**Kick-off: bench hot plate for baking photoresist**

Small process labs spin-coat wafers by hand and must then bake the resist. They need a lidded bench hot plate that gives every wafer the same bake. We expect to sell 300 a year as a mid-priced tool: cost matters, but less than a spoiled wafer.

**Work**
- One wafer at a time, SEMI M1 sizes up to 200 mm, loaded with tweezers.
- Soft bakes of 60 to 120 s at 90 to 120 °C, all day; some hard bakes to 250 °C. From cold to 150 °C within 10 minutes.
- Temperature within ±2 °C across the wafer at 110 °C. Wafer face flat within 0.1 mm.

**Place**
- Under an extraction hood. With the lid shut, at most 260 mm wide, 300 mm deep and 240 mm high. Nothing may rise above 480 mm while loading.
- At most 10 kg.
- 220 V ±15 %, through an IEC 60320 C14 inlet (10 A).
- Our customers know the 48 × 48 mm panel controller: IEC 61554 cut-out, 45 +0.6 mm square, body 84 mm deep. Use it.

**Handling and safety**
- The lid takes at most 10 N to lift, and stays out of the way while both hands load the wafer.
- In a 120 °C bake the lid stays below 65 °C. With the plate at 250 °C the controls stay below 55 °C.
- No single control fault may take the plate above 400 °C. After such a fault it stays off until someone resets it.
- At most 0.1 ohm from the earth pin to any metal that can be touched.
- 50 ml of spilt solvent must not reach live parts. Surfaces are wiped with acetone and isopropanol. Nothing near the wafer may shed fibres or dust.

**Making**
We have a general fabrication and machine shop with welding, finishing and electrical assembly. Outside suppliers cover castings, mouldings, extrusions, rubber, ceramics, springs and electrical units.

# The design

## What the bake asks for

A 200 mm wafer needs a flat face a little over 200 mm across. I take a 205 mm square; its 0.5 mm chamfers leave 204 mm flat. I design for 300 °C, so that a 250 °C bake is not at the limit.

Two aluminium plates, 27 mm thick together, and the element store about 2.7 kJ/K. Heating them by 125 K takes 340 kJ, so 1000 W needs 5.6 minutes before losses. The current is 1000/220 = 4.5 A, or 5.2 A at 253 V.

## Heat above, electronics below

| Choice | Taken | Alternative | Why it loses |
|---|---|---|---|
| Layout | Head on posts above the base | Controls beside the head | 230 mm head + 48 mm controller = 278 mm; the limit is 260 |
| Heater | Tubular element in a milled groove | Silicone heating mat | Silicone does not last at 300 °C |
| | | Element cast into the block | Needs its own mould for 300 a year |
| Insulation | Bright sheet between two air gaps | Fibre board | Sheds fibres near the wafer |
| Lid | Rear hinge | Lift-off | The same 1.5 mm sheet weighs about 11 N, and a hot lid needs a place to lie |

The base is 130 mm high on 15 mm feet. Posts hold the tray 20 mm above its deck. Inside the tray are 5 mm of air, a 1 mm shield, another 5 mm of air and the heated stack. The element's cold tails reach down through a 70 mm tube, so its terminals lie in the base.

## Even heat under the wafer

The element runs at 35 mm pitch in a 12 mm block, under a 15 mm work plate. Through 15 mm of aluminium the ripple between runs falls to e^(−2π·15/35), about 7 %. At 1000 W over 1135 mm of 8 mm tube, the sheath carries 3.5 W/cm².

Ten M5 screws from below pull the plate onto the block, so no screw breaks the wafer face. At 0.6 N m each gives about 550 N, and disc springs keep the load as the metal grows. The thermocouple tip sits 4 mm under the wafer face.

## A hot stack on a cooler tray

The block's four mounts lie 70 mm from its centre. Over 280 K each moves out by 70 × 23×10⁻⁶ × 280 = 0.45 mm. Bolted fast, the block would strain the tray. Shoulder screws therefore slide in radial slots with 1.15 mm of room each way. The slots fit closely across, which keeps the block centred. Disc springs hold the joint down and steatite spacers carry it.

## Spills

What runs off the plate falls into the tray, where 50 ml would stand 1.2 mm deep. The lead tube is welded in and rises 9.5 mm above the floor as a dam. Two 5 mm drains empty onto the deck, where a grommet closes the gap round the tube.

## A lid that stays up by its own weight

The steel of the lid may reach 130 °C at full heat, so it has a handle of PEEK, 30 mm long. The lid weighs about 12 N with its centre of mass 113 mm ahead of the pin, so lifting it by the handle, 250 mm out, takes 5.4 N. That centre lies 10 mm above the pin, so the lid balances at 85° and leans back on a stop at 110°. It needs no spring or latch. Shut, it rests on two ears of the tray, 8 mm above the plate. Its 76 vents of 4 mm let vapour out.

## Switching 5.2 A safely

The panel button is rated 5 A, too little at high mains. It feeds only the controller and the coil of a 25 A two-pole relay, which switches the heater. A 25 A solid state relay pulses the heat. If that fails shut, a separate bimetal cut-out under the block opens at 350 ±10 °C and stays open until reset by hand. The block works at up to 305 °C, which leaves 35 K against false trips.

## Pieces and how they are made

| Pieces | Material | Process | What it asks of the shape |
|---|---|---|---|
| Chassis, cover | stainless steel 304, 1.2 mm | Laser, fold | Mitred flanges, 0.4 mm a side for the bends, clinch nuts and studs harder than 304 |
| Bench bracket | stainless steel 304, 2 mm | Laser, fold | Two equal flanges |
| Lid, tray | stainless steel 304, 1.5 mm | Laser, fold, weld, polish | Corner reliefs |
| Lid bar, stop bar | stainless steel 304, 4 mm | Laser, tap; stop bar folded | Thickness for M4 threads |
| Heat shield | stainless steel 304, 1 mm | Laser | Flat, through cuts only |
| Posts | stainless steel 304 | Turned | Faced to one length |
| Lead tube | stainless steel 304 | Sawn tube | Plain ends |
| Work plate | aluminium tooling plate | Milled, lapped, hard anodised | Blind holes, stock for lapping |
| Heater block | aluminium tooling plate | Milled | Groove clear of every hole |
| Spacers | steatite | Pressed, fired, ground | Even wall, compression only |
| Heat sink | aluminium 6063-T6 | Extruded section, sawn | One constant section |
| Handle | PEEK | Sawn, milled, tapped | Blind threads, round edges |
| Five wafer templates | aluminium 5754, 1 mm | Laser | Flat, through cuts only |

At 300 a year folding and milling need no moulds. Bought parts are the element, thermocouple, cut-out, controller, button, relays, inlet with 6.3 A fuse, terminal strip, hinges, grommet, feet, plugs, wire and fixings.

## Building it

1. Weld the stop bar, lead tube and studs to the tray, and the lid bar to the lid.
2. Fit and wire the open chassis, with the bench bracket under its front.
3. Cement the element into the block, screw on the work plate, and add stops, probe and cut-out.
4. With the stack face down, add spacers, shield, spacers and tray, drive the shoulder screws, then add posts and cover.
5. Wire the head, rest the cover 100 mm above its seat, join the two plugs between head and base, lower it and drive twelve screws.
6. Screw the handle to the lid from inside, then fit the lid, hinges and earth strap.
7. On the customer's bench, open the lid and drive two 4 mm screws through the bracket.

## Check against the brief

| Target | Verdict |
|---|---|
| 200 mm wafer | Met: 204 mm flat, apart from the tweezer notch under the front rim; rear stops 0.5 mm clear of a centred wafer |
| Smaller wafers | Templates place 50.8, 76.2, 100, 125 and 150 mm. The front rim lies 95.5 mm ahead of the plate's centre and the notch ends at 90.5 mm, so 5 mm of rim is over it and the rest on the plate. Even heat there is to be tested |
| 250 °C | To be tested; parts chosen for 300 °C |
| 150 °C in 10 min | To be tested; before losses 5.6 min at 220 V, 7.8 min at 187 V |
| Soft bakes all day | To be tested: a cold 200 mm wafer takes about 3.2 kJ, which cools the plates by 1.2 K; how soon they recover, and how long the parts last, isn't shown |
| ±2 °C; flat within 0.1 mm | To be tested: map and measure each plate |
| 260 × 300 × 240 mm, shut | Met: 235 over screw heads, 283 from the handle to the lid stop without the mains plug, 214 high |
| 480 mm while loading | Met: 460 mm at the handle's end, at the top of the swing |
| 10 kg | Met: 9.0 kg, 0.2 kg of it templates |
| Mains, C14 | Inlet met, with 5.2 A of its 10 A at 253 V; relay coil and controller to be tested at 187 and 253 V |
| Controller cut-out | Met: 45.3 mm, within 45 to 45.6; the 84 mm body ends about 40 mm ahead of the heat sink |
| Lid at most 10 N, stays open | Met: 5.4 N at the handle; rests 25° past balance |
| Lid below 65 °C | To be tested; estimate 57 °C |
| Controls below 55 °C | To be tested; estimate 47 °C air at the controller, plate at 300 °C, but for a painted base; bare 304 radiates less heat, so this base may run hotter |
| 400 °C after a fault | To be tested; cut-out opens by 360 °C, overshoot unknown |
| Earth 0.1 ohm | To be tested on every unit; a strap bridges the hinge. Anodising insulates, so the work plate's screw threads must stay bare, which the model doesn't call for yet |
| 50 ml spill | To be tested: liquid running over the deck's sides passes the air slots, and the stud holes under the posts still need seals |
| Wiped with acetone | Missed at the controller: acetone attacks its ABS and acrylic, so it gets a damp cloth only. It needs a hinged glass window, whose hinge, seal and room have to be worked out: the keys stand only about 1 mm behind the cover's edge. Acetone can soften paint too, so the base is bare 304, which costs more. The 304, the anodised plate and the PEEK handle stand both solvents |
| No shedding | To be tested: no fibre board, but glass-braided leads run in the tube under the block |
| Mid price | Not costed; parts and shop hours at 300 a year must be priced before release |

These weak spots remain:

- Free on its feet with the lid open, the unit starts to tip at about 17 N on the handle's end (87 N × 86 mm / 445 mm). The rear feet stand as far back as the floor allows. A bracket therefore screws the base's front, which would lift, to the bench, at the cost of two holes there; customers have yet to be asked whether they allow them. With 100 N on the handle its bench screws hold 152 N ((100 × 445 − 87 × 86) / 243).
- The open lid brings the depth to about 364 mm, bracket included.
- At full heat the lid may reach 130 °C. How warm its handle gets has to be measured; until then hard bakes need a glove.
- Resetting the cut-out means taking off the cover with the head.
- Solvent vapour is heavier than air and can enter the base's air slots, where relay contacts spark. Whether the hood keeps it too thin to ignite has to be worked out before release.
- The tweezer notch is at the front edge, so a small wafer must be laid over it. Pushed back to the rear stops, wafers of 150 mm or less would reach under the lid's bar. Each of these sizes therefore has a loose template that drops over the rear stops and leaves only the wafer's front rim over the notch; the heat there has to be mapped. Templates are changed with the plate cold.

The model that follows doesn't have the controller's window yet. I hold back its release until it does.

design.py (build123d, millimetres) builds the pieces and their assembly, and ends with product, the parts list, where each made piece names the folder of its shop programs. Its other words: bodies: what moves as one, the first standing still; joins: how the copies of a body hold; joints: a tree, each at 0 in the pose drawn; stops: copies that meet at the end of a range; order: each copy with the way it comes from, and how far; show: about six seconds of the product at work; beside: lies by the product; yearly: how many are made in a year; spec: the ratings, loads, sizes and flows of such a product; harnesses: wires and cables with their ends, holds and runs, cut to length. Part 1 of 2:

FILE: design.py
"""Photoresist baking hot plate: a lidded 1000 W head on posts above a folded control base."""
from math import cos, radians, sin, tan

from build123d import *


UP = (Align.CENTER, Align.CENTER, Align.MIN)
DOWN = (Align.CENTER, Align.CENTER, Align.MAX)
FLIP = Rot(180, 0, 0)
CLEAR = {3: 3.4, 4: 4.5, 5: 5.5}  # clearance hole by thread
CLINCH_HOLE = {3: 4.2, 4: 5.4}

# Base
BASE_W, BASE_D, BASE_H = 230, 226, 130  # the depth is that of the top
SHEET = 1.2
SLOPE = 10
RECESS = 8  # front panel behind the cover's edge
NOSE_R = 3
FOOT_H, FOOT_SEAT = 15, 4.2
FOOT_PLACES = [(x, y) for x in (-85, 85) for y in (-95, 102)]
BRACKET_W, BRACKET_T, BRACKET_L, BENCH_GAP = 80, 2, 24, 0.5  # holds the front down; the gap lets the front feet bear
BRACKET_Y, BRACKET_PITCH = -125, (60, 32)
BRACKET_PLACES = [(s * BRACKET_PITCH[0] / 2, BRACKET_Y + BRACKET_PITCH[1] / 2) for s in (-1, 1)]
FLANGE, MITRE_GAP = 15, 1.2
COVER_GAP, COVER_HOLE = 0.4, 4  # room for the scatter of the bends
SCREW_IN = 7.5  # cover screws from the chassis' faces
WALL_SCREW_ZS, FLOOR_SCREW_YS = (18, 113), (-103, 93)
SLOT_L, SLOT_W, SLOT_PITCH, SLOT_ROWS = 62, 2, 10, 8
SLOT_YS, SLOT_Z = (-47, 53), 62
INTAKE_AT, INTAKE_PITCH, INTAKE_ROWS = (89, -45), 6, 6  # floor slots at both sides, under no live part
CONTROL_X = 40  # controller to the left of the middle, button to the right
CONTROLLER_CUT = 45.3  # IEC 61554, 45 +0.6/-0
TERMINAL_PITCH = (35.4, 6.2)  # the controller's columns and rows
BUTTON_D, BUTTON_HOLE, BUTTON_TRAVEL = 19, 19.2, 2.5
INLET_X, INLET_Z, INLET_CUT, INLET_PITCH = 65, 45, (27.5, 32), 40  # IEC 60320 C14 with fuse
INLET_PINS, SWITCH_TABS = {"L": (-7, 3), "N": (7, 3), "E": (0, 7)}, 4.75
SINK_AT, SINK_L, SINK_W, SINK_T = (-44, 58), 70, 96, 6
FIN_T, FIN_H, FIN_PITCH, FINS = 2, 16, 7, 4
SINK_SCREWS = [(-10, -15), (10, 15)]
RELAY_PITCH, RELAY_TERMINALS = 47.6, (48.6, 25.4)
POWER_RELAY_AT, POWER_RELAY_PITCH, POWER_RELAY_TABS = (24, 60), 60, (16, 18)
STRIP_AT, STRIP_PITCH, STRIP_SEAT, POLES = (75, 20), 11.5, 8.2, 3
TIE_MOUNTS, EAR_T = [(45, -15), (62, -45)], 2
FLOOR_EARTHS, COVER_EARTH = [(97, 50), (55, 55)], (55, -50)
WASHER_T, TOOTHED_T, LUG_T, SPRING_T = 1, 0.5, 0.8, 1.2  # plain and toothed washer, ring lug, flattened spring washer

# Head: the tray is bolted fast to the cover, and the heated stack is sprung down on the tray
POST_PITCH, POST_D, POST_BORE, POST_H = 150, 12, 7, 20
STUD_L, STUD_HOLE, NUT_H = 35, 5.8, 4.7
TRAY_W, TRAY_T = 220, 1.5
DRAIN_D, DRAINS = 5, [(-95, -95), (95, -95)]  # spills leave the tray onto the closed deck
TUBE_D, TUBE_BORE, TUBE_L, COLLAR_H = 70, 67, 37, 9.5  # the tube stands above the tray's floor as a dam
GROMMET_D, GROMMET_HOLE, GROMMET_LIP, GROMMET_GRIP = 86, 78, 3, 0.8
SHIELD_W, SHIELD_T = 200, 1  # bright sheet between two air gaps insulates as well as fibre board and sheds nothing
SPACER_D, SPACER_BORE, SPACER_H = 14, 8.5, 5
MOUNT_R, MOUNT_FLOAT = 70, 1  # radial slots keep the block centred while it grows 0.5 at each mount
SHOULDER_D, SHOULDER_L, SHOULDER_THREAD, MOUNT_WASHER_T = 8, 16, 11, 1.6  # ISO 7379, M6
PLATE_W, PLATE_T, PLATE_R, BLOCK_T = 205, 15, 4, 12  # takes a SEMI M1 200 mm wafer
PLATE_CHAMFER = 0.5
NOTCH_W, NOTCH_L, NOTCH_H = 18, 12, 2  # lets tweezers under the wafer's rim
PIN_D, PIN_L, PIN_HOLE, PIN_IN, PIN_PILOT, PIN_DRILL = 3, 8, 2.98, 5.5, 2.8, 6.5
PIN_R, PIN_ANGLE = 102, 30  # two stops behind a centred 200 mm wafer
PLATE_SCREWS = [(s * x, y) for s in (-1, 1) for x, y in ((35, -70), (70, -35), (35, 0), (70, 35), (35, 70))]
PLATE_TAP, PLATE_DRILL, CBORE_D, CBORE_H = 10.5, 12.2, 12, 7.2
PLATE_SPRING_H = 1.1  # 1.25 free
ELEMENT_D, ELEMENT_PITCH, ELEMENT_R, ELEMENT_TAIL = 8, 35, 15, 40
GROOVE_W, GROOVE_H, GROOVE_LEAD, TAIL_SLOT = 8.6, 8.2, 0.5, 10  # the element lies below the face, in cement
PROBE_AT, PROBE_L, PROBE_HOLE, PROBE_MOUTH, PROBE_NECK = (0, -8), 23, 3.2, 5, 50
CUTOUT_AT, CUTOUT_PITCH, CUTOUT_TABS = (0, 16), 24, 12
EARTH_AT, ROD_IN, BOND_X = (0, -24), 10, 88  # earths of block and lid

# Lid
LID_W, LID_H, LID_T, LID_GAP = 230, 47, 1.5, 22
SEAM, SKIRT_R = 0.2, 5
VENT_D, VENT_STEP, VENT_RINGS, VENT_FIRST = 4, 10, 5, 5  # each ring has five holes more
HANDLE_D, HANDLE_PITCH, HANDLE_DOWN = 4.5, 30, 22
GRIP_W, GRIP_H, GRIP_L, GRIP_TAP = 44, 12, 30, 8
HINGE_W, HINGE_T, KNUCKLE_R, HINGE_HOLES, HINGE_X = 40, 5, 5.5, 25, 60
HINGE_GAP = 0.5  # from the pin's level to the tray's rim and the rear skirt
HINGE_SINK = 0.5  # screw heads under the leaves' faces
BAR_T, BAR_BEND = 4, 5  # the bars that take the hinges
LID_OPEN, STOP_W, REST_W = 110, 70, 25
WAFER_AT, WAFER_TURN = (-195, -17), -38
TEMPLATE_T, TEMPLATE_SIZES = 1, (51, 76, 100, 125, 150)
TEMPLATE_PLACES = [(-195, -172), (-195, 101), (230, 125), (230, -25), (230, -163)]  # laid out at both sides of the base
TEMPLATE_FRONT = PLATE_W / 2 - NOTCH_L + 5  # a small wafer's front rim lies 5 over the notch

LEAN = tan(radians(SLOPE))
REAR = BASE_D / 2
NOSE = -BASE_D / 2 - BASE_H * LEAN
CHASSIS_W, CHASSIS_H = BASE_W - 2 * (SHEET + COVER_GAP), BASE_H - SHEET
DECK_Z = FOOT_H + BASE_H
TRAY_Z = DECK_Z + POST_H
SHIELD_Z = TRAY_Z + TRAY_T + SPACER_H
BLOCK_Z = SHIELD_Z + SHIELD_T + SPACER_H
MOUNT_SPRING_H = SHOULDER_L - (BLOCK_Z - TRAY_Z) - MOUNT_WASHER_T  # 2.7 free
LID_Z = DECK_Z + LID_GAP + LID_H
HINGE_Z = LID_Z - HINGE_W / 2
TRAY_H = HINGE_Z - HINGE_GAP - TRAY_Z
STOP_OUT = KNUCKLE_R - (KNUCKLE_R + HINGE_GAP * sin(radians(LID_OPEN))) / cos(radians(LID_OPEN))
POSTS = [(x * POST_PITCH / 2, y * POST_PITCH / 2) for x, y in ((-1, -1), (1, -1), (1, 1), (-1, 1))]
MOUNTS = [(x * MOUNT_R, y * MOUNT_R) for x, y in ((1, 0), (0, 1), (-1, 0), (0, -1))]
PINS = [(s * PIN_R * sin(radians(PIN_ANGLE)), PIN_R * cos(radians(PIN_ANGLE))) for s in (-1, 1)]
TAILS = [(s * ELEMENT_PITCH / 2, -ELEMENT_PITCH / 2) for s in (-1, 1)]
CUTOUT_SCREWS = [(CUTOUT_AT[0], CUTOUT_AT[1] + s * CUTOUT_PITCH / 2) for s in (-1, 1)]
RELAY_SCREWS = [(s * RELAY_PITCH / 2, 0) for s in (-1, 1)]
STRIP_SCREWS = [(STRIP_AT[0] + s * STRIP_PITCH / 2, STRIP_AT[1]) for s in (-1, 1)]
EAR_SCREWS = [(POWER_RELAY_AT[0], POWER_RELAY_AT[1] + s * POWER_RELAY_PITCH / 2) for s in (-1, 1)] + TIE_MOUNTS
HINGE_SCREW_XS = [s * HINGE_X + h * HINGE_HOLES / 2 for s in (-1, 1) for h in (-1, 1)]
LID_TAPS, TRAY_TAPS = [[(x, s * HINGE_HOLES / 2) for x in HINGE_SCREW_XS + [BOND_X]] for s in (1, -1)]


def panel_y(z):
    """The front panel's outer face, z above the underside of the base."""
    return NOSE + RECESS + z * LEAN


COVER_SCREWS = ([(panel_y(z) + SCREW_IN, z) for z in WALL_SCREW_ZS] + [(y, SCREW_IN) for y in FLOOR_SCREW_YS]
                + [(REAR - SCREW_IN, z) for z in WALL_SCREW_ZS])
PANEL = Pos(0, panel_y(BASE_H / 2), BASE_H / 2) * Rot(90 - SLOPE, 0, 0)
INLET_SEAT = Pos(INLET_X, REAR, INLET_Z) * Rot(90, 180, 0)


# ---- Folded sheet

def folded(points, t, radius):
    """Section of a sheet whose outer face runs anticlockwise through the points."""
    with BuildSketch() as section:
        with BuildLine():
            Polyline(*points)
            offset(amount=t, side=Side.LEFT, kind=Kind.INTERSECTION)
        make_face()
        for corner in points[1:-1]:
            fillet(section.vertices().sort_by_distance(corner)[1], radius)
            fillet(section.vertices().sort_by_distance(corner)[0], radius + t)
    return section.sketch


def channel(width, height, t):
    return folded([(-width / 2, height), (-width / 2, 0), (width / 2, 0), (width / 2, height)], t, t)


def pan(width, height, t):
    """Square pan, open side up, with relieved corners and open seams."""
    with BuildPart() as shell:
        Box(width, width, height, align=UP)
        fillet(shell.edges().group_by(Axis.Z)[0], 2 * t)
        offset(amount=-t, openings=shell.faces().sort_by(Axis.Z)[-1])
        with GridLocations(width, width, 2, 2):
            Box(4 * t, 4 * t, 4 * t, mode=Mode.SUBTRACT)
            Box(2 * (t + SEAM), 2 * (t + SEAM), height, align=UP, mode=Mode.SUBTRACT)
    return shell.part


def make_chassis():
    toe, brow, bend = panel_y(0), panel_y(CHASSIS_H), 2 * SHEET
    corners = [Vector(0, brow, CHASSIS_H), Vector(0, toe, 0), Vector(0, REAR, 0), Vector(0, REAR, CHASSIS_H)]
    profile = folded([(brow + FLANGE, CHASSIS_H), *[(c.Y, c.Z) for c in corners], (REAR - FLANGE, CHASSIS_H)], SHEET, SHEET)
    flanges = channel(CHASSIS_W, FLANGE, SHEET)
    relief = 3.5 * SHEET
    with BuildPart() as chassis:
        with BuildSketch(Plane.YZ):
            add(profile)
        extrude(amount=CHASSIS_W / 2 - bend, both=True)
        for start, stop in zip(corners, corners[1:]):  # side flanges of front, floor and rear
            way = (start - stop).normalized()
            with BuildSketch(Plane(stop + way * relief, x_dir=(1, 0, 0), z_dir=way)):
                add(flanges)
            extrude(amount=(stop - start).length - 2 * relief, dir=way)
        with BuildSketch(Plane.YZ):
            for y, angle in ((toe, (90 - SLOPE) / 2), (REAR, 135)):  # mitres
                with Locations(Pos(y, 0) * Rot(0, 0, angle) * Pos(relief + FLANGE, 0)):
                    Rectangle(2 * FLANGE, MITRE_GAP)
            with Locations(COVER_SCREWS):
                Circle(CLINCH_HOLE[3] / 2)
        extrude(amount=BASE_W, both=True, mode=Mode.SUBTRACT)
        with BuildSketch(Plane(PANEL)):
            with Locations((-CONTROL_X, 0)):
                Rectangle(CONTROLLER_CUT, CONTROLLER_CUT)
            with Locations((CONTROL_X, 0)):
                Circle(BUTTON_HOLE / 2)
        extrude(amount=-SHEET, mode=Mode.SUBTRACT)
        with BuildSketch(Plane(INLET_SEAT)):
            RectangleRounded(*INLET_CUT, 2)
            with GridLocations(INLET_PITCH, 0, 2, 1):
                Circle(CLINCH_HOLE[3] / 2)
        extrude(amount=-SHEET, mode=Mode.SUBTRACT)
        with BuildSketch():
            with Locations(FOOT_PLACES + BRACKET_PLACES):
                Circle(CLINCH_HOLE[4] / 2)
            with Locations(SINK_AT), Locations(SINK_SCREWS):
                Circle(CLEAR[4] / 2)
            with Locations(STRIP_SCREWS + EAR_SCREWS):
                Circle(CLEAR[3] / 2)
            with Locations(FLOOR_EARTHS):
                Circle(4 / 2)
            with Locations([(s * INTAKE_AT[0], INTAKE_AT[1]) for s in (-1, 1)]), GridLocations(INTAKE_PITCH, 0, INTAKE_ROWS, 1):
                SlotOverall(SLOT_L, SLOT_W, rotation=90)
        extrude(amount=SHEET, mode=Mode.SUBTRACT)
    return chassis.part


def make_cover():
    section = channel(BASE_W, BASE_H, SHEET)
    with BuildPart() as cover:
        with BuildSketch(Plane((0, 0, BASE_H), x_dir=(1, 0, 0), z_dir=(0, 1, 0))):
            add(section)
        extrude(amount=BASE_D, both=True)
        with BuildSketch(Plane.YZ) as side:
            Polygon((NOSE, 0), (REAR, 0), (REAR, BASE_H), (-REAR, BASE_H), (-REAR, BASE_H - 2 * SHEET), align=None)
            fillet(side.vertices().sort_by(Axis.X)[0], NOSE_R)
            with Locations([(y, SLOT_Z) for y in SLOT_YS]), GridLocations(0, SLOT_PITCH, 1, SLOT_ROWS):
                SlotOverall(SLOT_L, SLOT_W, mode=Mode.SUBTRACT)
            with Locations(COVER_SCREWS):
                Circle(COVER_HOLE / 2, mode=Mode.SUBTRACT)
        extrude(amount=BASE_W, both=True, mode=Mode.INTERSECT)
        with BuildSketch(Plane.XY.offset(BASE_H)):
            Circle(GROMMET_HOLE / 2)
            with Locations(POSTS):
                Circle(STUD_HOLE / 2)
            with Locations(COVER_EARTH):
                Circle(4 / 2)
        extrude(amount=-SHEET, mode=Mode.SUBTRACT)
    return cover.part


def make_bracket():
    """From the base's floor down to the bench; its middle on z = 0."""
    top = (FOOT_H - BENCH_GAP) / 2
    half = folded([(BRACKET_L, top), (-BRACKET_T / 2, top), (-BRACKET_T / 2, 0)], BRACKET_T, BRACKET_T)
    with BuildPart() as bracket:
        with BuildSketch(Plane.YZ):
            add(half)
            add(Rot(0, 0, 180) * half)
        extrude(amount=BRACKET_W / 2, both=True)
        with GridLocations(*BRACKET_PITCH, 2, 2):
            Hole(CLEAR[4] / 2)
    return bracket.part


def make_tray():
    rest_h, edge = LID_Z - LID_T - TRAY_Z, TRAY_W / 2
    blank = pan(TRAY_W, TRAY_H, TRAY_T)  # the front seams are drawn open and welded shut
    with BuildPart() as tray:
        add(blank)
        split(bisect_by=Plane.XZ.offset(BAR_T - edge))  # the stop bar closes the rear
        with BuildSketch(Plane.YZ.offset(-edge), Plane.YZ.offset(edge - TRAY_T)) as rest:  # the shut lid lies on these
            with Locations((-edge + TRAY_T + SEAM, TRAY_H)):
                Rectangle(REST_W, rest_h - TRAY_H, align=Align.MIN)
            fillet(rest.vertices().group_by(Axis.Y)[-1], 3)
        extrude(amount=TRAY_T)
        with BuildSketch():
            Circle(TUBE_D / 2 + SEAM)
            with Locations(DRAINS):
                Circle(DRAIN_D / 2)
            with PolarLocations(MOUNT_R, len(MOUNTS)):
                SlotCenterToCenter(2 * MOUNT_FLOAT, SHOULDER_D + 0.3)
        extrude(amount=TRAY_T, mode=Mode.SUBTRACT)
    return tray.part


def make_stop_bar():
    """The tray's rear wall: hinge face on y = 0, hinge pin at z = 0. The open lid leans on its flange."""
    root = -HINGE_GAP - 1.5 * BAR_T - BAR_BEND
    stop = folded([(STOP_OUT, -HINGE_GAP), (-BAR_T, -HINGE_GAP), (-BAR_T, root)], BAR_T, BAR_BEND)
    with BuildPart() as bar:
        with BuildSketch(Plane.XZ):
            with Locations((0, -HINGE_GAP - TRAY_H / 2)):
                Rectangle(TRAY_W, TRAY_H)
            RectangleRounded(STOP_W + 2 * BAR_T, -2 * root, BAR_T / 2, mode=Mode.SUBTRACT)  # bend reliefs
            with Locations(TRAY_TAPS):
                Circle(4 / 2, mode=Mode.SUBTRACT)
        extrude(amount=BAR_T)
        with BuildSketch(Plane.YZ):
            add(stop)
        extrude(amount=STOP_W / 2, both=True)
        fillet(bar.edges().filter_by(Axis.Z).group_by(Axis.Y)[-1], 3)
    return bar.part


def make_lid_bar():
    """Inside the lid's rear skirt, from one side skirt to the other; placed like the stop bar."""
    with BuildPart() as bar:
        with BuildSketch(Plane.XZ.offset(LID_T)):
            with Locations((0, HINGE_GAP)):
                Rectangle(LID_W - 2 * (LID_T + SEAM), HINGE_W / 2 - HINGE_GAP - 2 * LID_T, align=(Align.CENTER, Align.MIN))
            with Locations(LID_TAPS):
                Circle(4 / 2, mode=Mode.SUBTRACT)
        extrude(amount=BAR_T)
    return bar.part


def make_lid():
    """Top face on z = 0."""
    blank = FLIP * pan(LID_W, LID_H, LID_T)
    with BuildPart() as lid:
        add(blank)
        with Locations((0, LID_W / 2, HINGE_GAP - HINGE_W / 2)):  # the rear skirt ends at the hinge pin
            Box(LID_W, 2 * LID_T, LID_H, align=DOWN, mode=Mode.SUBTRACT)
        fillet(lid.edges().filter_by(Axis.X).group_by(Axis.Z)[0].group_by(Axis.Y)[-1], SKIRT_R)
        with BuildSketch():
            Circle(VENT_D / 2)
            for n in range(1, VENT_RINGS + 1):
                with PolarLocations(n * VENT_STEP, n * VENT_FIRST, -90):
                    Circle(VENT_D / 2)
        extrude(amount=-LID_T, mode=Mode.SUBTRACT)
        with BuildSketch(Plane.XZ.offset(LID_W / 2)):
            with Locations((0, -HANDLE_DOWN)), GridLocations(HANDLE_PITCH, 0, 2, 1):
                Circle(HANDLE_D / 2)
        extrude(amount=-LID_T, mode=Mode.SUBTRACT)
        with BuildSketch(Plane.XZ.offset(-LID_W / 2)):
            with Locations((0, -HINGE_W / 2)), Locations(LID_TAPS):
                Circle(CLEAR[4] / 2)
        extrude(amount=LID_T, mode=Mode.SUBTRACT)
    return lid.part


def make_handle():
    """Back on z = 0."""
    with BuildPart() as handle:
        with BuildSketch():
            RectangleRounded(GRIP_W, GRIP_H, 3)
        extrude(amount=GRIP_L)
        fillet(handle.edges().group_by(Axis.Z)[-1], 2)
        with GridLocations(HANDLE_PITCH, 0, 2, 1):  # M4, blind
            Cylinder(4 / 2, GRIP_TAP, align=UP, mode=Mode.SUBTRACT)
    return handle.part


# ---- Heated stack

def meander():
    """Corners of the element's path, from one tail to the other."""
    half = [(0.5, -0.5), (0.5, 1.5), (1.5, 1.5), (1.5, -1.5), (0.5, -1.5), (0.5, -2.5), (2.5, -2.5), (2.5, 2.5)]
    return [(x * ELEMENT_PITCH, y * ELEMENT_PITCH) for x, y in half + [(-x, y) for x, y in reversed(half)]]


def make_heater_block():
    # The element is cemented into a groove of cast plate instead of being cast in
    with BuildPart() as block:
        with BuildSketch():
            RectangleRounded(PLATE_W, PLATE_W, PLATE_R)
            with Locations(TAILS), Locations((0, ELEMENT_R / 2)):
                SlotCenterToCenter(ELEMENT_R, TAIL_SLOT, rotation=90, mode=Mode.SUBTRACT)
        extrude(amount=BLOCK_T)
        with BuildLine(Plane.XY.offset(BLOCK_T)) as path:
            FilletPolyline(*meander(), radius=ELEMENT_R)
        with BuildSketch(Plane((*TAILS[1], BLOCK_T), x_dir=(0, 0, 1), z_dir=(0, 1, 0))):
            RectangleRounded(2 * GROOVE_H, GROOVE_W, ELEMENT_D / 2)
            RegularPolygon(GROOVE_W / 2 + GROOVE_LEAD, 4)  # lead-in
        sweep(path=path.wire(), mode=Mode.SUBTRACT)
        for places, thread in ((MOUNTS, 6), ([EARTH_AT], 4), (CUTOUT_SCREWS, 3), ([PROBE_AT], 8)):
            with Locations(places):
                Hole(thread / 2)
        with Locations([Pos(p) * FLIP for p in PLATE_SCREWS]):
            CounterBoreHole(CLEAR[5] / 2, CBORE_D / 2, CBORE_H)
    return block.part


def make_work_plate():
    with BuildPart() as plate:
        with BuildSketch():
            RectangleRounded(PLATE_W, PLATE_W, PLATE_R)
        extrude(amount=PLATE_T)
        chamfer(plate.edges().group_by(Axis.Z)[-1], PLATE_CHAMFER)
        with BuildSketch(Plane((0, -PLATE_W / 2, PLATE_T))):
            SlotOverall(2 * NOTCH_L, NOTCH_W, rotation=90)
        extrude(amount=-NOTCH_H, mode=Mode.SUBTRACT)
        with Locations([(*p, PLATE_T) for p in PINS]):
            Cylinder(PIN_HOLE / 2, PIN_IN, align=DOWN, mode=Mode.SUBTRACT)
            Cylinder(PIN_PILOT / 2, PIN_DRILL, align=DOWN, mode=Mode.SUBTRACT)
        with Locations(PLATE_SCREWS):  # M5, blind
            Cylinder(5 / 2, PLATE_TAP, align=UP, mode=Mode.SUBTRACT)
            Cylinder(4.2 / 2, PLATE_DRILL, align=UP, mode=Mode.SUBTRACT)
        with Locations(Pos(PROBE_AT) * FLIP):  # the mouth leads the floating tip in
            CounterSinkHole(PROBE_HOLE / 2, PROBE_MOUTH / 2, PROBE_L - BLOCK_T, 90)
    return plate.part


def make_heat_shield():
    with BuildPart() as shield:
        with BuildSketch():
            RectangleRounded(SHIELD_W, SHIELD_W, PLATE_R)
            Circle(TUBE_D / 2 + 2 * MOUNT_FLOAT, mode=Mode.SUBTRACT)
            with Locations(MOUNTS):
                Circle((SHOULDER_D + MOUNT_FLOAT) / 2, mode=Mode.SUBTRACT)
        extrude(amount=SHIELD_T)
    return shield.part


def make_template(wafer):
    """Drops over both wafer stops; the wafer lies in its hollow, open to the front for the tweezers."""
    middle = wafer / 2 - TEMPLATE_FRONT
    width = max(wafer + 20, 2 * PINS[1][0] + 12)
    with BuildPart() as template:
        with BuildSketch():
            with Locations((0, middle)):
                Rectangle(width, PINS[1][1] + 6 - middle, align=(Align.CENTER, Align.MIN))
                Circle(wafer / 2 + 0.5, mode=Mode.SUBTRACT)
            with Locations(PINS):
                Circle((PIN_D + 1) / 2, mode=Mode.SUBTRACT)
        extrude(amount=TEMPLATE_T)
    return template.part


def ring(outside, bore, height):
    with BuildPart() as sleeve:
        Cylinder(outside / 2, height, align=UP)
        Hole(bore / 2)
    return sleeve.part


def make_spacer():
    return ring(SPACER_D, SPACER_BORE, SPACER_H)


def make_post():
    return ring(POST_D, POST_BORE, POST_H)


def make_lead_tube():
    return ring(TUBE_D, TUBE_BORE, TUBE_L)


def sink_section():
    with BuildSketch() as section:
        Rectangle(SINK_W, SINK_T, align=(Align.CENTER, Align.MIN))
        with Locations([(s * ((SINK_W - FIN_T) / 2 - n * FIN_PITCH), SINK_T) for s in (-1, 1) for n in range(FINS)]):
            Rectangle(FIN_T, FIN_H, align=(Align.CENTER, Align.MIN))
    return section.sketch


def make_heat_sink():
    section = sink_section()
    with BuildPart() as sink:
        with BuildSketch(Plane.YZ):
            add(section)
        extrude(amount=SINK_L / 2, both=True)
        with Locations(SINK_SCREWS + RELAY_SCREWS):
            Hole(4 / 2)
    return sink.part


# ---- Bought units: outsides, terminals and mounting

def make_element():
    level = BLOCK_T - GROOVE_H + ELEMENT_D / 2
    with BuildPart() as element:
        with BuildLine() as path:
            FilletPolyline((*TAILS[1], -ELEMENT_TAIL), *[(*p, level) for p in meander()], (*TAILS[0], -ELEMENT_TAIL), radius=ELEMENT_R)
        with BuildSketch(Plane((*TAILS[1], -ELEMENT_TAIL))):
            Circle(ELEMENT_D / 2)
        sweep(path=path.wire())
        with Locations([(*p, -ELEMENT_TAIL) for p in TAILS]):
            Cylinder(3.5, 5, align=DOWN)  # ceramic bead
            Box(0.8, 6.3, 15, align=DOWN)  # tab
    return element.part


def make_probe_adapter():
    with BuildPart() as adapter:
        with BuildSketch():
            RegularPolygon(10 / 2, 6, major_radius=False)
        extrude(amount=4)
        Cylinder(8 / 2, 8, align=DOWN)
        Cylinder(7 / 2, PROBE_NECK, align=UP)
        Hole(5.4 / 2)
    return adapter.part


def make_probe():
    """The tip floats on a spring that presses it into the well. The bayonet cap is turned by hand, inside the base."""
    with BuildPart() as probe:
        with Locations((0, 0, PROBE_NECK)):
            Cylinder(10 / 2, 14)
            Cylinder(7.1 / 2, 7, align=DOWN, mode=Mode.SUBTRACT)
        Cylinder(3 / 2, PROBE_L, align=DOWN)
        Cylinder(4.4 / 2, PROBE_NECK + 10, align=UP)  # spring
    return probe.part


def make_cutout():
    with BuildPart() as cutout:
        with BuildSketch():
            Circle(9.7)
            SlotOverall(32, 8, rotation=90)
            with GridLocations(0, CUTOUT_PITCH, 1, 2):
                Circle(CLEAR[3] / 2, mode=Mode.SUBTRACT)
        extrude(amount=0.9)
        Cylinder(15 / 2, 13, align=UP)
        Cylinder(3 / 2, 18, align=UP)  # reset pin, reached up the lead tube
        with GridLocations(CUTOUT_TABS, 0, 2, 1):
            Box(0.8, 6.3, 22, align=UP)
    return cutout.part


def make_controller():
    with BuildPart() as case:
        with BuildSketch():
            RectangleRounded(48, 48, 3.5)
        extrude(amount=6)
        fillet(case.edges().group_by(Axis.Z)[-1], 1)
        with Locations((0, 4, 6)):
            Box(37, 28, 0.6, align=DOWN, mode=Mode.SUBTRACT)  # window
        with BuildSketch(Plane((0, -14.5, 6))), GridLocations(8, 0, 5, 1):
            RectangleRounded(6, 4.5, 1)  # keys
        extrude(amount=0.7)
        Box(44.4, 44.4, 79, align=DOWN)
        Box(24.4, 44.4, 84, align=DOWN)
        with Locations((0, 0, -SHEET - 25.8)), GridLocations(0, 44.4, 1, 2):  # notches for the clamp
            Box(23, 1.2, 2.2, align=DOWN, mode=Mode.SUBTRACT)
        with Locations((0, 0, -79)), GridLocations(*TERMINAL_PITCH, 2, 6):  # screw terminals
            Box(7, 5, 1, align=DOWN)
            Cylinder(2.4, 3, align=DOWN)
    return case.part


def make_display():
    with BuildPart() as display, Locations((0, 4, 6)):
        Box(37, 28, 0.6, align=DOWN)
    return display.part


def make_controller_clamp():
    with BuildPart() as clamp, Locations((0, 0, -SHEET)):
        Box(47.8, 47.8, 10, align=DOWN)
        Box(22, 47.2, 28, align=DOWN)  # tongues that catch on the body
        Box(44.6, 44.6, 26, align=DOWN, mode=Mode.SUBTRACT)
        Box(44.6, 43.4, 28, align=DOWN, mode=Mode.SUBTRACT)
    return clamp.part


def make_switch():
    with BuildPart() as body:
        Cylinder(22 / 2, 2, align=UP)
        chamfer(body.edges().group_by(Axis.Z)[-1], 0.8)
        Cylinder(BUTTON_D / 2, 16, align=DOWN)
        Cylinder(BUTTON_D / 2 - 1, 30, align=DOWN)
        with GridLocations(SWITCH_TABS, 0, 3, 1):
            Box(0.5, 2.8, 37, align=DOWN)
        with Locations((0, 0, -0.5 - BUTTON_TRAVEL)):
            Cylinder(14.7 / 2, 9, align=UP, mode=Mode.SUBTRACT)
    return body.part


def make_button():
    with BuildPart() as button:
        with Locations((0, 0, -0.5)):
            Cylinder(14.5 / 2, 2.8, align=UP)
        fillet(button.edges().group_by(Axis.Z)[-1], 0.25)
    return button.part


def make_inlet():
    with BuildPart() as inlet:
        with BuildSketch():
            RectangleRounded(31, 36, 2)
            SlotCenterToCenter(INLET_PITCH, 10)
        extrude(amount=3)
        with BuildSketch():
            RectangleRounded(INLET_CUT[0] - 0.4, INLET_CUT[1] - 0.4, 2.3)
        extrude(amount=-24)
        with BuildSketch(Plane((0, 5, 3))):
            Polygon((-12.3, -8.3), (12.3, -8.3), (12.3, 3.3), (7.3, 8.3), (-7.3, 8.3), (-12.3, 3.3), align=None)
        extrude(amount=-16.5, mode=Mode.SUBTRACT)
        with Locations([(*p, -14) for p in INLET_PINS.values()]):
            Box(2, 4, 15.5, align=UP)  # pins
            Box(0.8, 4.8, 18, align=DOWN)  # tabs
        with BuildSketch(Plane((0, -10.2, 3))):  # fuse drawer
            Rectangle(24, 8)
            Rectangle(23, 7, mode=Mode.SUBTRACT)
        extrude(amount=-1.5, mode=Mode.SUBTRACT)
        with Locations((0, 0, 3)), GridLocations(INLET_PITCH, 0, 2, 1):
            CounterSinkHole(CLEAR[3] / 2, 3.4, counter_sink_angle=90)
    return inlet.part


def make_relay_base():
    with BuildPart() as base:
        with BuildSketch():
            RectangleRounded(60, 45, 2)
        extrude(amount=3)
        with Locations(RELAY_SCREWS):
            Hole(CLEAR[4] / 2)
    return base.part


def make_relay():
    with BuildPart() as body:
        with BuildSketch(Plane.XY.offset(3)):
            RectangleRounded(59, 44, 2)
            with GridLocations(RELAY_PITCH + 10, 0, 2, 1):
                SlotCenterToCenter(10, 10, mode=Mode.SUBTRACT)
        extrude(amount=20)
        with Locations((0, 0, 14)), GridLocations(*RELAY_TERMINALS, 2, 2):
            Box(12, 11, 9, align=UP, mode=Mode.SUBTRACT)
    return body.part


def make_relay_terminals():
    with BuildPart() as terminals, Locations((0, 0, 14)), GridLocations(*RELAY_TERMINALS, 2, 2):
        Box(10, 9, 1, align=UP)
        Cylinder(3.5, 3.5, align=UP)
    return terminals.part


def make_power_relay():
    with BuildPart() as relay:
        with BuildSketch():
            SlotCenterToCenter(POWER_RELAY_PITCH, 10, rotation=90)
            with GridLocations(0, POWER_RELAY_PITCH, 1, 2):
                Circle(CLEAR[3] / 2, mode=Mode.SUBTRACT)
        extrude(amount=EAR_T)
        Box(33, 50, 36, align=UP)
        with GridLocations(*POWER_RELAY_TABS, 2, 3):
            Box(0.8, 6.3, 46, align=UP)
    return relay.part


def make_terminal_strip():
    with BuildPart() as strip:
        Box(POLES * STRIP_PITCH - 3, 6, 2.5, align=UP)
        with GridLocations(STRIP_PITCH, 0, POLES, 1):
            Box(STRIP_PITCH - 1, 21, STRIP_SEAT, align=UP)
            with Locations((0, 0, 17.5)), GridLocations(0, 10.8, 1, 2):  # shafts of the clamp screws
                Cylinder(7.7 / 2, 17.5, align=DOWN)
                Hole(3, 3)
            with Locations((0, 0, 4.3)), GridLocations(0, 21, 1, 2):  # wire mouths
                Cylinder(3.1, 4, rotation=(90, 0, 0), mode=Mode.SUBTRACT)
        with GridLocations(STRIP_PITCH, 0, POLES - 1, 1):
            Hole(3.6 / 2)
    return strip.part


def make_tie_mount():
    with BuildPart() as mount:
        Box(16, 10, 7, align=UP)
        with Locations((0, 0, EAR_T)):
            Box(7, 10, 7, align=UP, mode=Mode.SUBTRACT)
        with Locations((0, 0, 5)):
            Box(16, 5, 1.8, mode=Mode.SUBTRACT)
        Hole(CLEAR[3] / 2)
    return mount.part


def make_grommet():
    with BuildPart() as grommet:
        with Locations((0, 0, GROMMET_LIP / 2), (0, 0, -SHEET - GROMMET_LIP / 2)):
            Cylinder(GROMMET_D / 2, GROMMET_LIP)
        fillet(grommet.edges(), 1)
        Cylinder(GROMMET_HOLE / 2, SHEET, align=DOWN)
        Hole(TUBE_D / 2 - GROMMET_GRIP)
    return grommet.part


def make_hinge_leaf(side):
    """Back on z = 0, pin along x. The fixed leaf (side -1) has the outer knuckles and the pin."""
    middle = HINGE_W / 2
    with BuildPart() as leaf:
        with Locations((0, side * HINGE_W / 4)):
            Box(HINGE_W, HINGE_W / 2, HINGE_T, align=UP)
        fillet(leaf.edges().filter_by(Axis.Z), 1)
        with Locations(Pos(0, 0, KNUCKLE_R) * Rot(0, 90, 0)):
            Cylinder(KNUCKLE_R, HINGE_W)
            with Locations([(0, 0, z) for z in ([0] if side < 0 else [-middle, middle])]):
                Box(3 * KNUCKLE_R, 2 * KNUCKLE_R + 0.6, middle + 0.2, mode=Mode.SUBTRACT)
            if side < 0:
                Cylinder(2.5, HINGE_W)
            else:
                Hole(2.53)
        with Locations((0, side * HINGE_HOLES / 2, HINGE_T)), GridLocations(HINGE_HOLES, 0, 2, 1):
            CounterSinkHole(CLEAR[4] / 2, 4.5 + HINGE_SINK, counter_sink_angle=90)
    return leaf.part


def make_foot():
    with BuildPart() as foot:
        Cone(17 / 2, 20 / 2, FOOT_H, align=DOWN)
        fillet(foot.edges().group_by(Axis.Z)[0], 1.5)
        with Locations(Pos(0, 0, -FOOT_H) * FLIP):
            CounterBoreHole(4.3 / 2, 9 / 2, FOOT_H - FOOT_SEAT)
    return foot.part


def make_wafer():
    with BuildPart() as wafer:  # SEMI M1, 100 mm, flat 32.5 long
        Cylinder(100 / 2, 0.525, align=UP)
        split(bisect_by=Plane.XZ.offset(47.3), keep=Keep.BOTTOM)
    return wafer.part


# ---- Standard parts

def make_pan_screw(d, length):
    head, high = {3: (5.6, 2.4), 4: (8, 3.1)}[d]
    with BuildPart() as screw:
        Cylinder(head / 2, high, align=UP)
        fillet(screw.edges().group_by(Axis.Z)[-1], 0.55 * high)
        Cylinder(d / 2, length, align=DOWN)
        with Locations((0, 0, high)), PolarLocations(0, 2, angular_range=180):
            Box(head / 2, d / 4, high, mode=Mode.SUBTRACT)
    return screw.part


def make_socket_screw(d, length, countersunk=False):
    with BuildPart() as screw:
        Cylinder(d / 2, length, align=DOWN)
        if countersunk:
            Cone(d / 2, 1.12 * d, 0.62 * d, align=DOWN)
        else:
            Cylinder(0.875 * d, d, align=UP)
        with BuildSketch(screw.faces().sort_by(Axis.Z)[-1]):
            RegularPolygon(d / 3, 6, major_radius=False)
        extrude(amount=-0.4 * d, mode=Mode.SUBTRACT)
    return screw.part


def make_shoulder_screw():
    with BuildPart() as screw:
        Cylinder(6 / 2, SHOULDER_THREAD, align=DOWN)
        Cylinder(SHOULDER_D / 2, SHOULDER_L, align=UP)
        with Locations((0, 0, SHOULDER_L)):
            Cylinder(13 / 2, 5.5, align=UP)
        with BuildSketch(screw.faces().sort_by(Axis.Z)[-1]):
            RegularPolygon(4 / 2, 6, major_radius=False)
        extrude(amount=-3.3, mode=Mode.SUBTRACT)
    return screw.part


def make_disc_springs(outside, bore, t, height, count=1):
    """A stack as fitted, its discs turned alternately."""
    step = height / count
    with BuildPart() as stack:
        with BuildSketch(Plane.XZ):
            for n in range(count):
                low, high = (bore / 2, outside / 2) if n % 2 else (outside / 2, bore / 2)
                corners = [(low, n * step), (low, n * step + t), (high, (n + 1) * step), (high, (n + 1) * step - t)]
                Polygon(corners[::-1] if n % 2 else corners, align=None)
        revolve()
    return stack.part


def make_weld_stud():
    with BuildPart() as stud:
        Cylinder(6.5 / 2, 1, align=DOWN)
        Cylinder(5 / 2, STUD_L, align=DOWN)
    return stud.part


def make_nut(d, flats, height, collar=0):
    with BuildPart() as nut:
        with BuildSketch():
            RegularPolygon(flats / 2, 6, major_radius=False)
        extrude(amount=height)
        Cylinder(0.46 * flats, height + collar, align=UP)
        Hole(d / 2)
    return nut.part


def make_clinch_nut(d, body, height):
    with BuildPart() as nut:
        Cylinder(body / 2, height, align=UP)
        Cylinder(CLINCH_HOLE[d] / 2, 0.9, align=DOWN)
        Hole(d / 2)
    return nut.part


def make_rod(d, length, align=DOWN):
    with BuildPart() as rod:
        Cylinder(d / 2, length, align=align)
    return rod.part

# ---- Places

BASE = Pos(0, 0, FOOT_H)
FLOOR = BASE * Pos(0, 0, SHEET)
CEILING = Pos(0, 0, DECK_Z - SHEET)
BLOCK = Pos(0, 0, BLOCK_Z)
CONTROLLER = BASE * PANEL * Pos(-CONTROL_X, 0)
SWITCH = BASE * PANEL * Pos(CONTROL_X, 0)
INLET = BASE * INLET_SEAT
RELAY = FLOOR * Pos(*SINK_AT, SINK_T) * Rot(0, 0, 180)
POWER_RELAY = FLOOR * Pos(POWER_RELAY_AT)
STRIP = FLOOR * Pos(STRIP_AT)
PROBE = BLOCK * Pos(PROBE_AT) * FLIP
CUTOUT = BLOCK * Pos(CUTOUT_AT) * FLIP
BARS = Pos(0, TRAY_W / 2, HINGE_Z)
HINGES = BARS * Rot(90, 180, 0)
HANDLE = Pos(0, TRAY_W / 2 - LID_W, LID_Z - HANDLE_DOWN) * Rot(90, 0, 0)
FEET = [BASE * Pos(p) for p in FOOT_PLACES]
BRACKET_SEATS = [BASE * Pos(p) for p in BRACKET_PLACES]
SIDE_SCREWS = [BASE * Pos(s * BASE_W / 2, y, z) * Rot(0, s * 90, 0) for s in (-1, 1) for y, z in COVER_SCREWS]
INLET_SCREWS = [INLET * Pos(s * INLET_PITCH / 2, 0) for s in (-1, 1)]
HINGE_SCREWS = [HINGES * Pos(x, s * HINGE_HOLES / 2) for s in (-1, 1) for x in HINGE_SCREW_XS]
STUD_SEATS = [CEILING * Pos(p) * FLIP for p in POSTS]
MOUNT_SEATS = [Pos(*p, TRAY_Z) * FLIP for p in MOUNTS]
PLATE_SEATS = [BLOCK * Pos(*p, CBORE_H) * FLIP for p in PLATE_SCREWS]
EARTHS = [FLOOR * Pos(p) for p in FLOOR_EARTHS] + [CEILING * Pos(COVER_EARTH) * FLIP]
TRAY_EARTH = STUD_SEATS[1] * Pos(0, 0, WASHER_T + SPRING_T + NUT_H)  # on a welded stud, under a nut of its own
NUT_SEATS = [p * Pos(0, 0, WASHER_T) for p in STUD_SEATS] + [TRAY_EARTH * Pos(0, 0, LUG_T)]
ROD_EARTH = BLOCK * Pos(*EARTH_AT, -43) * FLIP
BONDS = [HINGES * Pos(-BOND_X, s * HINGE_HOLES / 2) for s in (-1, 1)]
ON_LUG = Pos(0, 0, TOOTHED_T + LUG_T)

if __name__ == "__main__":
    foot, post, spacer = make_foot(), make_post(), make_spacer()
    fixed_leaf, moving_leaf = make_hinge_leaf(-1), make_hinge_leaf(1)
    pan_m3, pan_m4 = make_pan_screw(3, 6), make_pan_screw(4, 8)
    clinch_m3, clinch_m4 = make_clinch_nut(3, 6.3, 1.5), make_clinch_nut(4, 7.9, 2)
    nut_m4 = make_nut(4, 7, 3.2)
    assembly = Compound(children=[
        BASE * make_chassis(),  # Chassis-1
        BASE * make_cover(),  # Cover-1
        *[p * pan_m3 for p in SIDE_SCREWS],  # Cover screw
        *[p * Pos(0, 0, -2 * SHEET - COVER_GAP) * FLIP * clinch_m3 for p in SIDE_SCREWS],  # Clinch nut M3
        *[p * Pos(0, 0, -SHEET) * FLIP * clinch_m3 for p in INLET_SCREWS],  # Clinch nut M3
        *[p * Pos(0, 0, SHEET) * clinch_m4 for p in FEET + BRACKET_SEATS],  # Clinch nut M4
        *[p * foot for p in FEET],  # Foot
        *[p * Pos(0, 0, -FOOT_SEAT) * FLIP * pan_m4 for p in FEET],  # Foot screw
        BASE * Pos(0, BRACKET_Y, (BENCH_GAP - FOOT_H) / 2) * make_bracket(),  # Bench bracket-1
        *[p * Pos(0, 0, -BRACKET_T) * FLIP * pan_m4 for p in BRACKET_SEATS],  # Bracket screw
        CONTROLLER * make_controller(),  # Controller-1
        CONTROLLER * make_display(),  # Display-1
        CONTROLLER * make_controller_clamp(),  # Controller clamp-1
        SWITCH * make_switch(),  # Power switch-1
        SWITCH * make_button(),  # Power button-1
        SWITCH * Pos(0, 0, -SHEET) * FLIP * make_nut(BUTTON_D, 22, 3),  # Switch nut-1
        INLET * make_inlet(),  # Inlet-1
        *[p * Pos(0, 0, 3) * make_socket_screw(3, 8, True) for p in INLET_SCREWS],  # Inlet screw
        FLOOR * Pos(SINK_AT) * make_heat_sink(),  # Heat sink-1
        *[BASE * Pos(SINK_AT) * Pos(p) * FLIP * make_pan_screw(4, 6) for p in SINK_SCREWS],  # Sink screw
        RELAY * make_relay_base(),  # Relay base-1
        RELAY * make_relay(),  # Relay-1
        RELAY * make_relay_terminals(),  # Relay terminals-1
        *[RELAY * Pos(*p, 3) * pan_m4 for p in RELAY_SCREWS],  # Relay screw
        POWER_RELAY * make_power_relay(),  # Power relay-1
        STRIP * make_terminal_strip(),  # Terminal strip-1
        *[FLOOR * Pos(p) * make_tie_mount() for p in TIE_MOUNTS],  # Tie mount
        *[FLOOR * Pos(*p, STRIP_SEAT) * make_pan_screw(3, 16) for p in STRIP_SCREWS],  # Strip screw
        *[FLOOR * Pos(*p, EAR_T) * make_pan_screw(3, 10) for p in EAR_SCREWS],  # Floor screw
        *[BASE * Pos(p) * FLIP * make_nut(3, 5.5, 2.4, 1.6) for p in STRIP_SCREWS + EAR_SCREWS],  # Floor nut
        *[p * Pos(0, 0, -SHEET) * make_rod(4, 10, UP) for p in EARTHS],  # Earth stud
        *[p * ring(8, 4.3, TOOTHED_T) for p in EARTHS + [ROD_EARTH] + BONDS],  # Toothed washer
        *[p * ON_LUG * nut_m4 for p in EARTHS + [ROD_EARTH]],  # Earth nut
        ROD_EARTH * FLIP * nut_m4,  # Earth nut-5
        BLOCK * Pos(EARTH_AT) * FLIP * nut_m4,  # Earth nut-6
        BLOCK * Pos(*EARTH_AT, ROD_IN) * make_rod(4, 60),  # Earth rod-1
        BLOCK * make_heater_block(),  # Heater block-1
        BLOCK * make_element(),  # Element-1
        BLOCK * Pos(0, 0, BLOCK_T) * make_work_plate(),  # Work plate-1
        *[BLOCK * Pos(*p, BLOCK_T + PLATE_T - PIN_IN) * make_rod(PIN_D, PIN_L, UP) for p in PINS],  # Wafer stop
        *[p * Pos(0, 0, WASHER_T) * make_disc_springs(10, 5.2, 1, PLATE_SPRING_H) for p in PLATE_SEATS],  # Plate washer
        *[p * Pos(0, 0, WASHER_T + PLATE_SPRING_H) * make_socket_screw(5, 16) for p in PLATE_SEATS],  # Plate screw
        PROBE * make_probe_adapter(),  # Probe adapter-1
        PROBE * make_probe(),  # Thermocouple-1
        CUTOUT * make_cutout(),  # Thermal cutout-1
        *[BLOCK * Pos(*p, -0.9) * FLIP * pan_m3 for p in CUTOUT_SCREWS],  # Cutout screw
        Pos(0, 0, SHIELD_Z) * make_heat_shield(),  # Heat shield-1
        *[Pos(*p, z - SPACER_H) * spacer for z in (BLOCK_Z, SHIELD_Z) for p in MOUNTS],  # Spacer
        *[p * ring(16, 8.4, MOUNT_WASHER_T) for p in MOUNT_SEATS],  # Mount washer
        *[p * Pos(0, 0, MOUNT_WASHER_T) * make_disc_springs(16, 8.2, 0.4, MOUNT_SPRING_H, 3) for p in MOUNT_SEATS],  # Mount spring
        *[BLOCK * Pos(p) * FLIP * make_shoulder_screw() for p in MOUNTS],  # Mount screw
        Pos(0, 0, TRAY_Z) * make_tray(),  # Tray-1
        BARS * make_stop_bar(),  # Stop bar-1
        *[Pos(*p, DECK_Z) * post for p in POSTS],  # Post
        Pos(0, 0, TRAY_Z + TRAY_T + COLLAR_H - TUBE_L) * make_lead_tube(),  # Lead tube-1
        Pos(0, 0, DECK_Z) * make_grommet(),  # Grommet-1
        *[Pos(*p, TRAY_Z) * make_weld_stud() for p in POSTS],  # Head stud
        *[p * ring(10, 5.3, WASHER_T) for p in STUD_SEATS + PLATE_SEATS],  # Washer
        *[p * ring(9.2, 5.1, SPRING_T) for p in NUT_SEATS],  # Lock washer
        *[p * Pos(0, 0, SPRING_T) * make_nut(5, 8, NUT_H) for p in NUT_SEATS],  # Head nut
        Pos(0, (TRAY_W - LID_W) / 2, LID_Z) * make_lid(),  # Lid-1
        BARS * make_lid_bar(),  # Lid bar-1
        HANDLE * make_handle(),  # Handle-1
        *[HANDLE * Pos(s * HANDLE_PITCH / 2, 0, -LID_T) * FLIP * pan_m4 for s in (-1, 1)],  # Handle screw
        *[HINGES * Pos(s * HINGE_X, 0) * fixed_leaf for s in (-1, 1)],  # Hinge fixed leaf
        *[HINGES * Pos(s * HINGE_X, 0) * moving_leaf for s in (-1, 1)],  # Hinge moving leaf
        *[p * Pos(0, 0, HINGE_T - HINGE_SINK) * make_socket_screw(4, 10, True) for p in HINGE_SCREWS],  # Hinge screw
        BONDS[0] * ON_LUG * make_pan_screw(4, 6),  # Tray earth screw-1
        BONDS[1] * ON_LUG * pan_m4,  # Lid earth screw-1
        Pos(WAFER_AT) * Rot(0, 0, WAFER_TURN) * make_wafer(),  # Wafer-1
        Pos(TEMPLATE_PLACES[0]) * make_template(50.8),  # Template 51-1
        Pos(TEMPLATE_PLACES[1]) * make_template(76.2),  # Template 76-1
        Pos(TEMPLATE_PLACES[2]) * make_template(100),  # Template 100-1
        Pos(TEMPLATE_PLACES[3]) * make_template(125),  # Template 125-1
        Pos(TEMPLATE_PLACES[4]) * make_template(150),  # Template 150-1
    ])


# ---- Product

def copies(name, last, first=1):
    return [f"{name}-{n}" for n in range(first, last + 1)]


def put(names, way, travel=30):
    return {"put": [names] if isinstance(names, str) else names, "from": list(way), "travel": travel}


def made(folder, material, finish):
    return {"folder": folder, "material": material, "finish": finish}


def unit(name, material, finish, grams, **more):
    return {"bought": name, "material": material, "finish": finish, "grams": grams, **more}


def stainless(name):
    return {"bought": name, "material": "stainless steel 304", "finish": "stainless steel"}


def thread(male, d, pitch, start, stop):
    return [{"male": male, "d": d, "pitch": pitch, "from": [0, 0, start], "to": [0, 0, stop]}]


def point(place, *at):
    return (place * Pos(*at)).position


def way(place, *along):
    return point(place, *along) - place.position


def end(copy, by, place, at, out, **more):
    return {"on": copy, "by": by, "at": point(place, *at), "out": way(place, *out), **more}


def controller_end(side, row):
    at = (side * TERMINAL_PITCH[0] / 2, (3.5 - row) * TERMINAL_PITCH[1], -82)
    return end("Controller-1", "ferrule", CONTROLLER, at, BELOW, row=way(CONTROLLER, *FRONT), pitch=TERMINAL_PITCH[1])


def strip_end(pole, side):
    at = ((pole - (POLES + 1) / 2) * STRIP_PITCH, side * 10.5, 4.3)
    return end("Terminal strip-1", "ferrule", STRIP, at, (0, side, 0))


def relay_end(x, y, **more):
    at = (x * (RELAY_TERMINALS[0] / 2 + 5), y * RELAY_TERMINALS[1] / 2, 15.5)
    return end("Relay terminals-1", "ferrule", RELAY, at, (x, 0, 0), **more)


def power_relay_end(column, row):
    return end("Power relay-1", "spade 6.3", POWER_RELAY, (column * POWER_RELAY_TABS[0] / 2, row * POWER_RELAY_TABS[1], 44), ABOVE)


def lug(copy, seat, out):
    return end(copy, "ring M4", seat, (0, 0, TOOTHED_T), out, row=way(seat, *ABOVE))


def tie(n, height):
    return {"tie": f"Tie mount-{n}", "at": point(FLOOR, *TIE_MOUNTS[n - 1], height), "along": BEHIND}


def sensor_cable(start, stop):
    return {"kind": "2x0.22 type K thermocouple cable", "d": 3, "from": start, "to": stop,
            "cores": [["TC+", "1", "1", "green", 0], ["TC-", "2", "2", "white", 0]]}


ABOVE, BELOW, LEFT, RIGHT, FRONT, BEHIND = (0, 0, 1), (0, 0, -1), (-1, 0, 0), (1, 0, 0), (0, -1, 0), (0, 1, 0)
PANEL_OUT = way(PANEL, 0, 0, 1)
PID = "panel temperature controller 48 x 48, five keys, 230 V 5 W, 12 V output for SSR"
PUSH = "stainless push button switch 19 mm, latching, 250 V 5 A"
SSR = "solid state relay 25 A, 24 to 380 V AC, control 3 to 32 V DC"
SENSOR = "spring-loaded bayonet temperature probe K, tip 3, with adapter M8x1 x 50 and glass-braid cable"
HINGE = "cast stainless hinge 40 x 40, blackened, for M4"
HOT_SPRING = "stainless steel X22CrMoV12-1"
CLINCHED = "stainless steel 17-4PH"  # hardened, to be pressed into 304 sheet
VOLTS, WATTS = 220, 1000
AMPS = WATTS / VOLTS

# The button switches only the controller and the power relay's coil.
# Fused live > power relay > solid state relay > cut-out > element > power relay > neutral. Two wires on a tab share one crimp.
HEAD_PLUG = {"by": "Mini-Fit 1x3", "at": [30, -60, 30]}  # 600 V, 9 A; its longer earth pin makes first and breaks last
SENSOR_PLUG = {"by": "JST SM 2", "at": [-88, -35, 75]}
BASE_HARNESS = {
    "name": "Base", "after": "Toothed washer-1",
    "ends": {
        **{f"inlet {n}": end("Inlet-1", "spade 4.8", INLET, (*p, -30), BELOW) for n, p in INLET_PINS.items()},
        **{f"switch {n}": end("Power switch-1", "solder", SWITCH, (s * SWITCH_TABS, 0, -37), BELOW) for n, s in (("C", 1), ("NO", -1))},
        **{f"{pole} {n}": power_relay_end(column, row) for pole, column in (("L", -1), ("N", 1))
           for n, row in (("in", 1), ("out", 0), ("coil", -1))},
        "relay 1": relay_end(-1, -1), "relay 2": relay_end(-1, 1),
        "feed": strip_end(3, -1), **{f"strip {n}": strip_end(n, 1) for n in (1, 2, 3)},
        "earth": lug("Earth stud-1", EARTHS[0], BEHIND), "bond": lug("Earth stud-2", EARTHS[1], FRONT),
        "plug": HEAD_PLUG | {"out": BEHIND, "mates": "Head.plug"},
    },
    "holds": {"head tie": tie(1, 9.5), "switch tie": tie(2, 9)},
    "runs": [["inlet L", 105, "L in"], ["L in", 150, "strip 3"], ["feed", 65, "switch tie", 80, "switch C"],
             ["switch NO", 80, "switch tie", 150, "L coil"], ["L coil", 130, "strip 2"],
             ["inlet N", 70, "N in"], ["N in", 65, "N coil"], ["N coil", 110, "strip 1"], ["inlet E", 100, "earth"],
             ["L out", 85, "relay 1"], ["relay 2", 115, "head tie", 45, "plug"], ["N out", 140, "head tie"], ["bond", 70, "head tie"]],
    "wires": [["L", "inlet L.1", "L in.1", "0.75 mm2 brown", AMPS],
              ["L", "L in.1", "strip 3.1", "0.75 mm2 brown", 0.04],
              ["L", "feed.1", "switch C.1", "0.75 mm2 brown", 0.04],
              ["L1", "switch NO.1", "L coil.1", "0.75 mm2 grey", 0.04],
              ["L1", "L coil.1", "strip 2.1", "0.75 mm2 grey", 0.03],
              ["N", "inlet N.1", "N in.1", "0.75 mm2 blue", AMPS],
              ["N", "N in.1", "N coil.1", "0.75 mm2 blue", 0.04],
              ["N", "N coil.1", "strip 1.1", "0.75 mm2 blue", 0.03],
              ["L2", "L out.1", "relay 1.1", "0.75 mm2 black", AMPS],
              ["L3", "relay 2.1", "plug.1", "0.75 mm2 black", AMPS],
              ["N1", "N out.1", "plug.3", "0.75 mm2 blue", AMPS],
              ["PE", "inlet E.1", "earth.1", "1 mm2 green-yellow"],
              ["PE", "bond.1", "plug.2", "1 mm2 green-yellow"]],
}
# These leads are screwed to the controller on the bench; they go through the panel and the clamp ahead of it.
CLAMPED = {"after": "Controller clamp-1"}
CONTROLLER_HARNESS = {
    "name": "Controller", "after": "Controller-1",
    "ends": {"L": controller_end(1, 5), "N": controller_end(1, 6), "output": controller_end(-1, 5.5), "input": controller_end(-1, 1.5),
             **{f"strip {n}": strip_end(n, -1) | CLAMPED for n in (1, 2)},
             "relay": relay_end(1, 0, row=FRONT, pitch=RELAY_TERMINALS[1]) | CLAMPED,
             "sensor": SENSOR_PLUG | {"out": BEHIND, "mates": "Head.sensor"}},
    "runs": [["strip 2", 145, "L"], ["strip 1", 125, "N"], ["output", 120, "relay"], ["input", 70, "sensor"]],
    "wires": [["L1", "strip 2.1", "L.1", "0.75 mm2 grey", 0.03],
              ["N", "strip 1.1", "N.1", "0.75 mm2 blue", 0.03],
              ["OUT+", "output.1", "relay.1", "0.5 mm2 red", 0.012],
              ["OUT-", "output.2", "relay.2", "0.5 mm2 white", 0.012]],
    "cables": [sensor_cable("sensor", "input")],
}
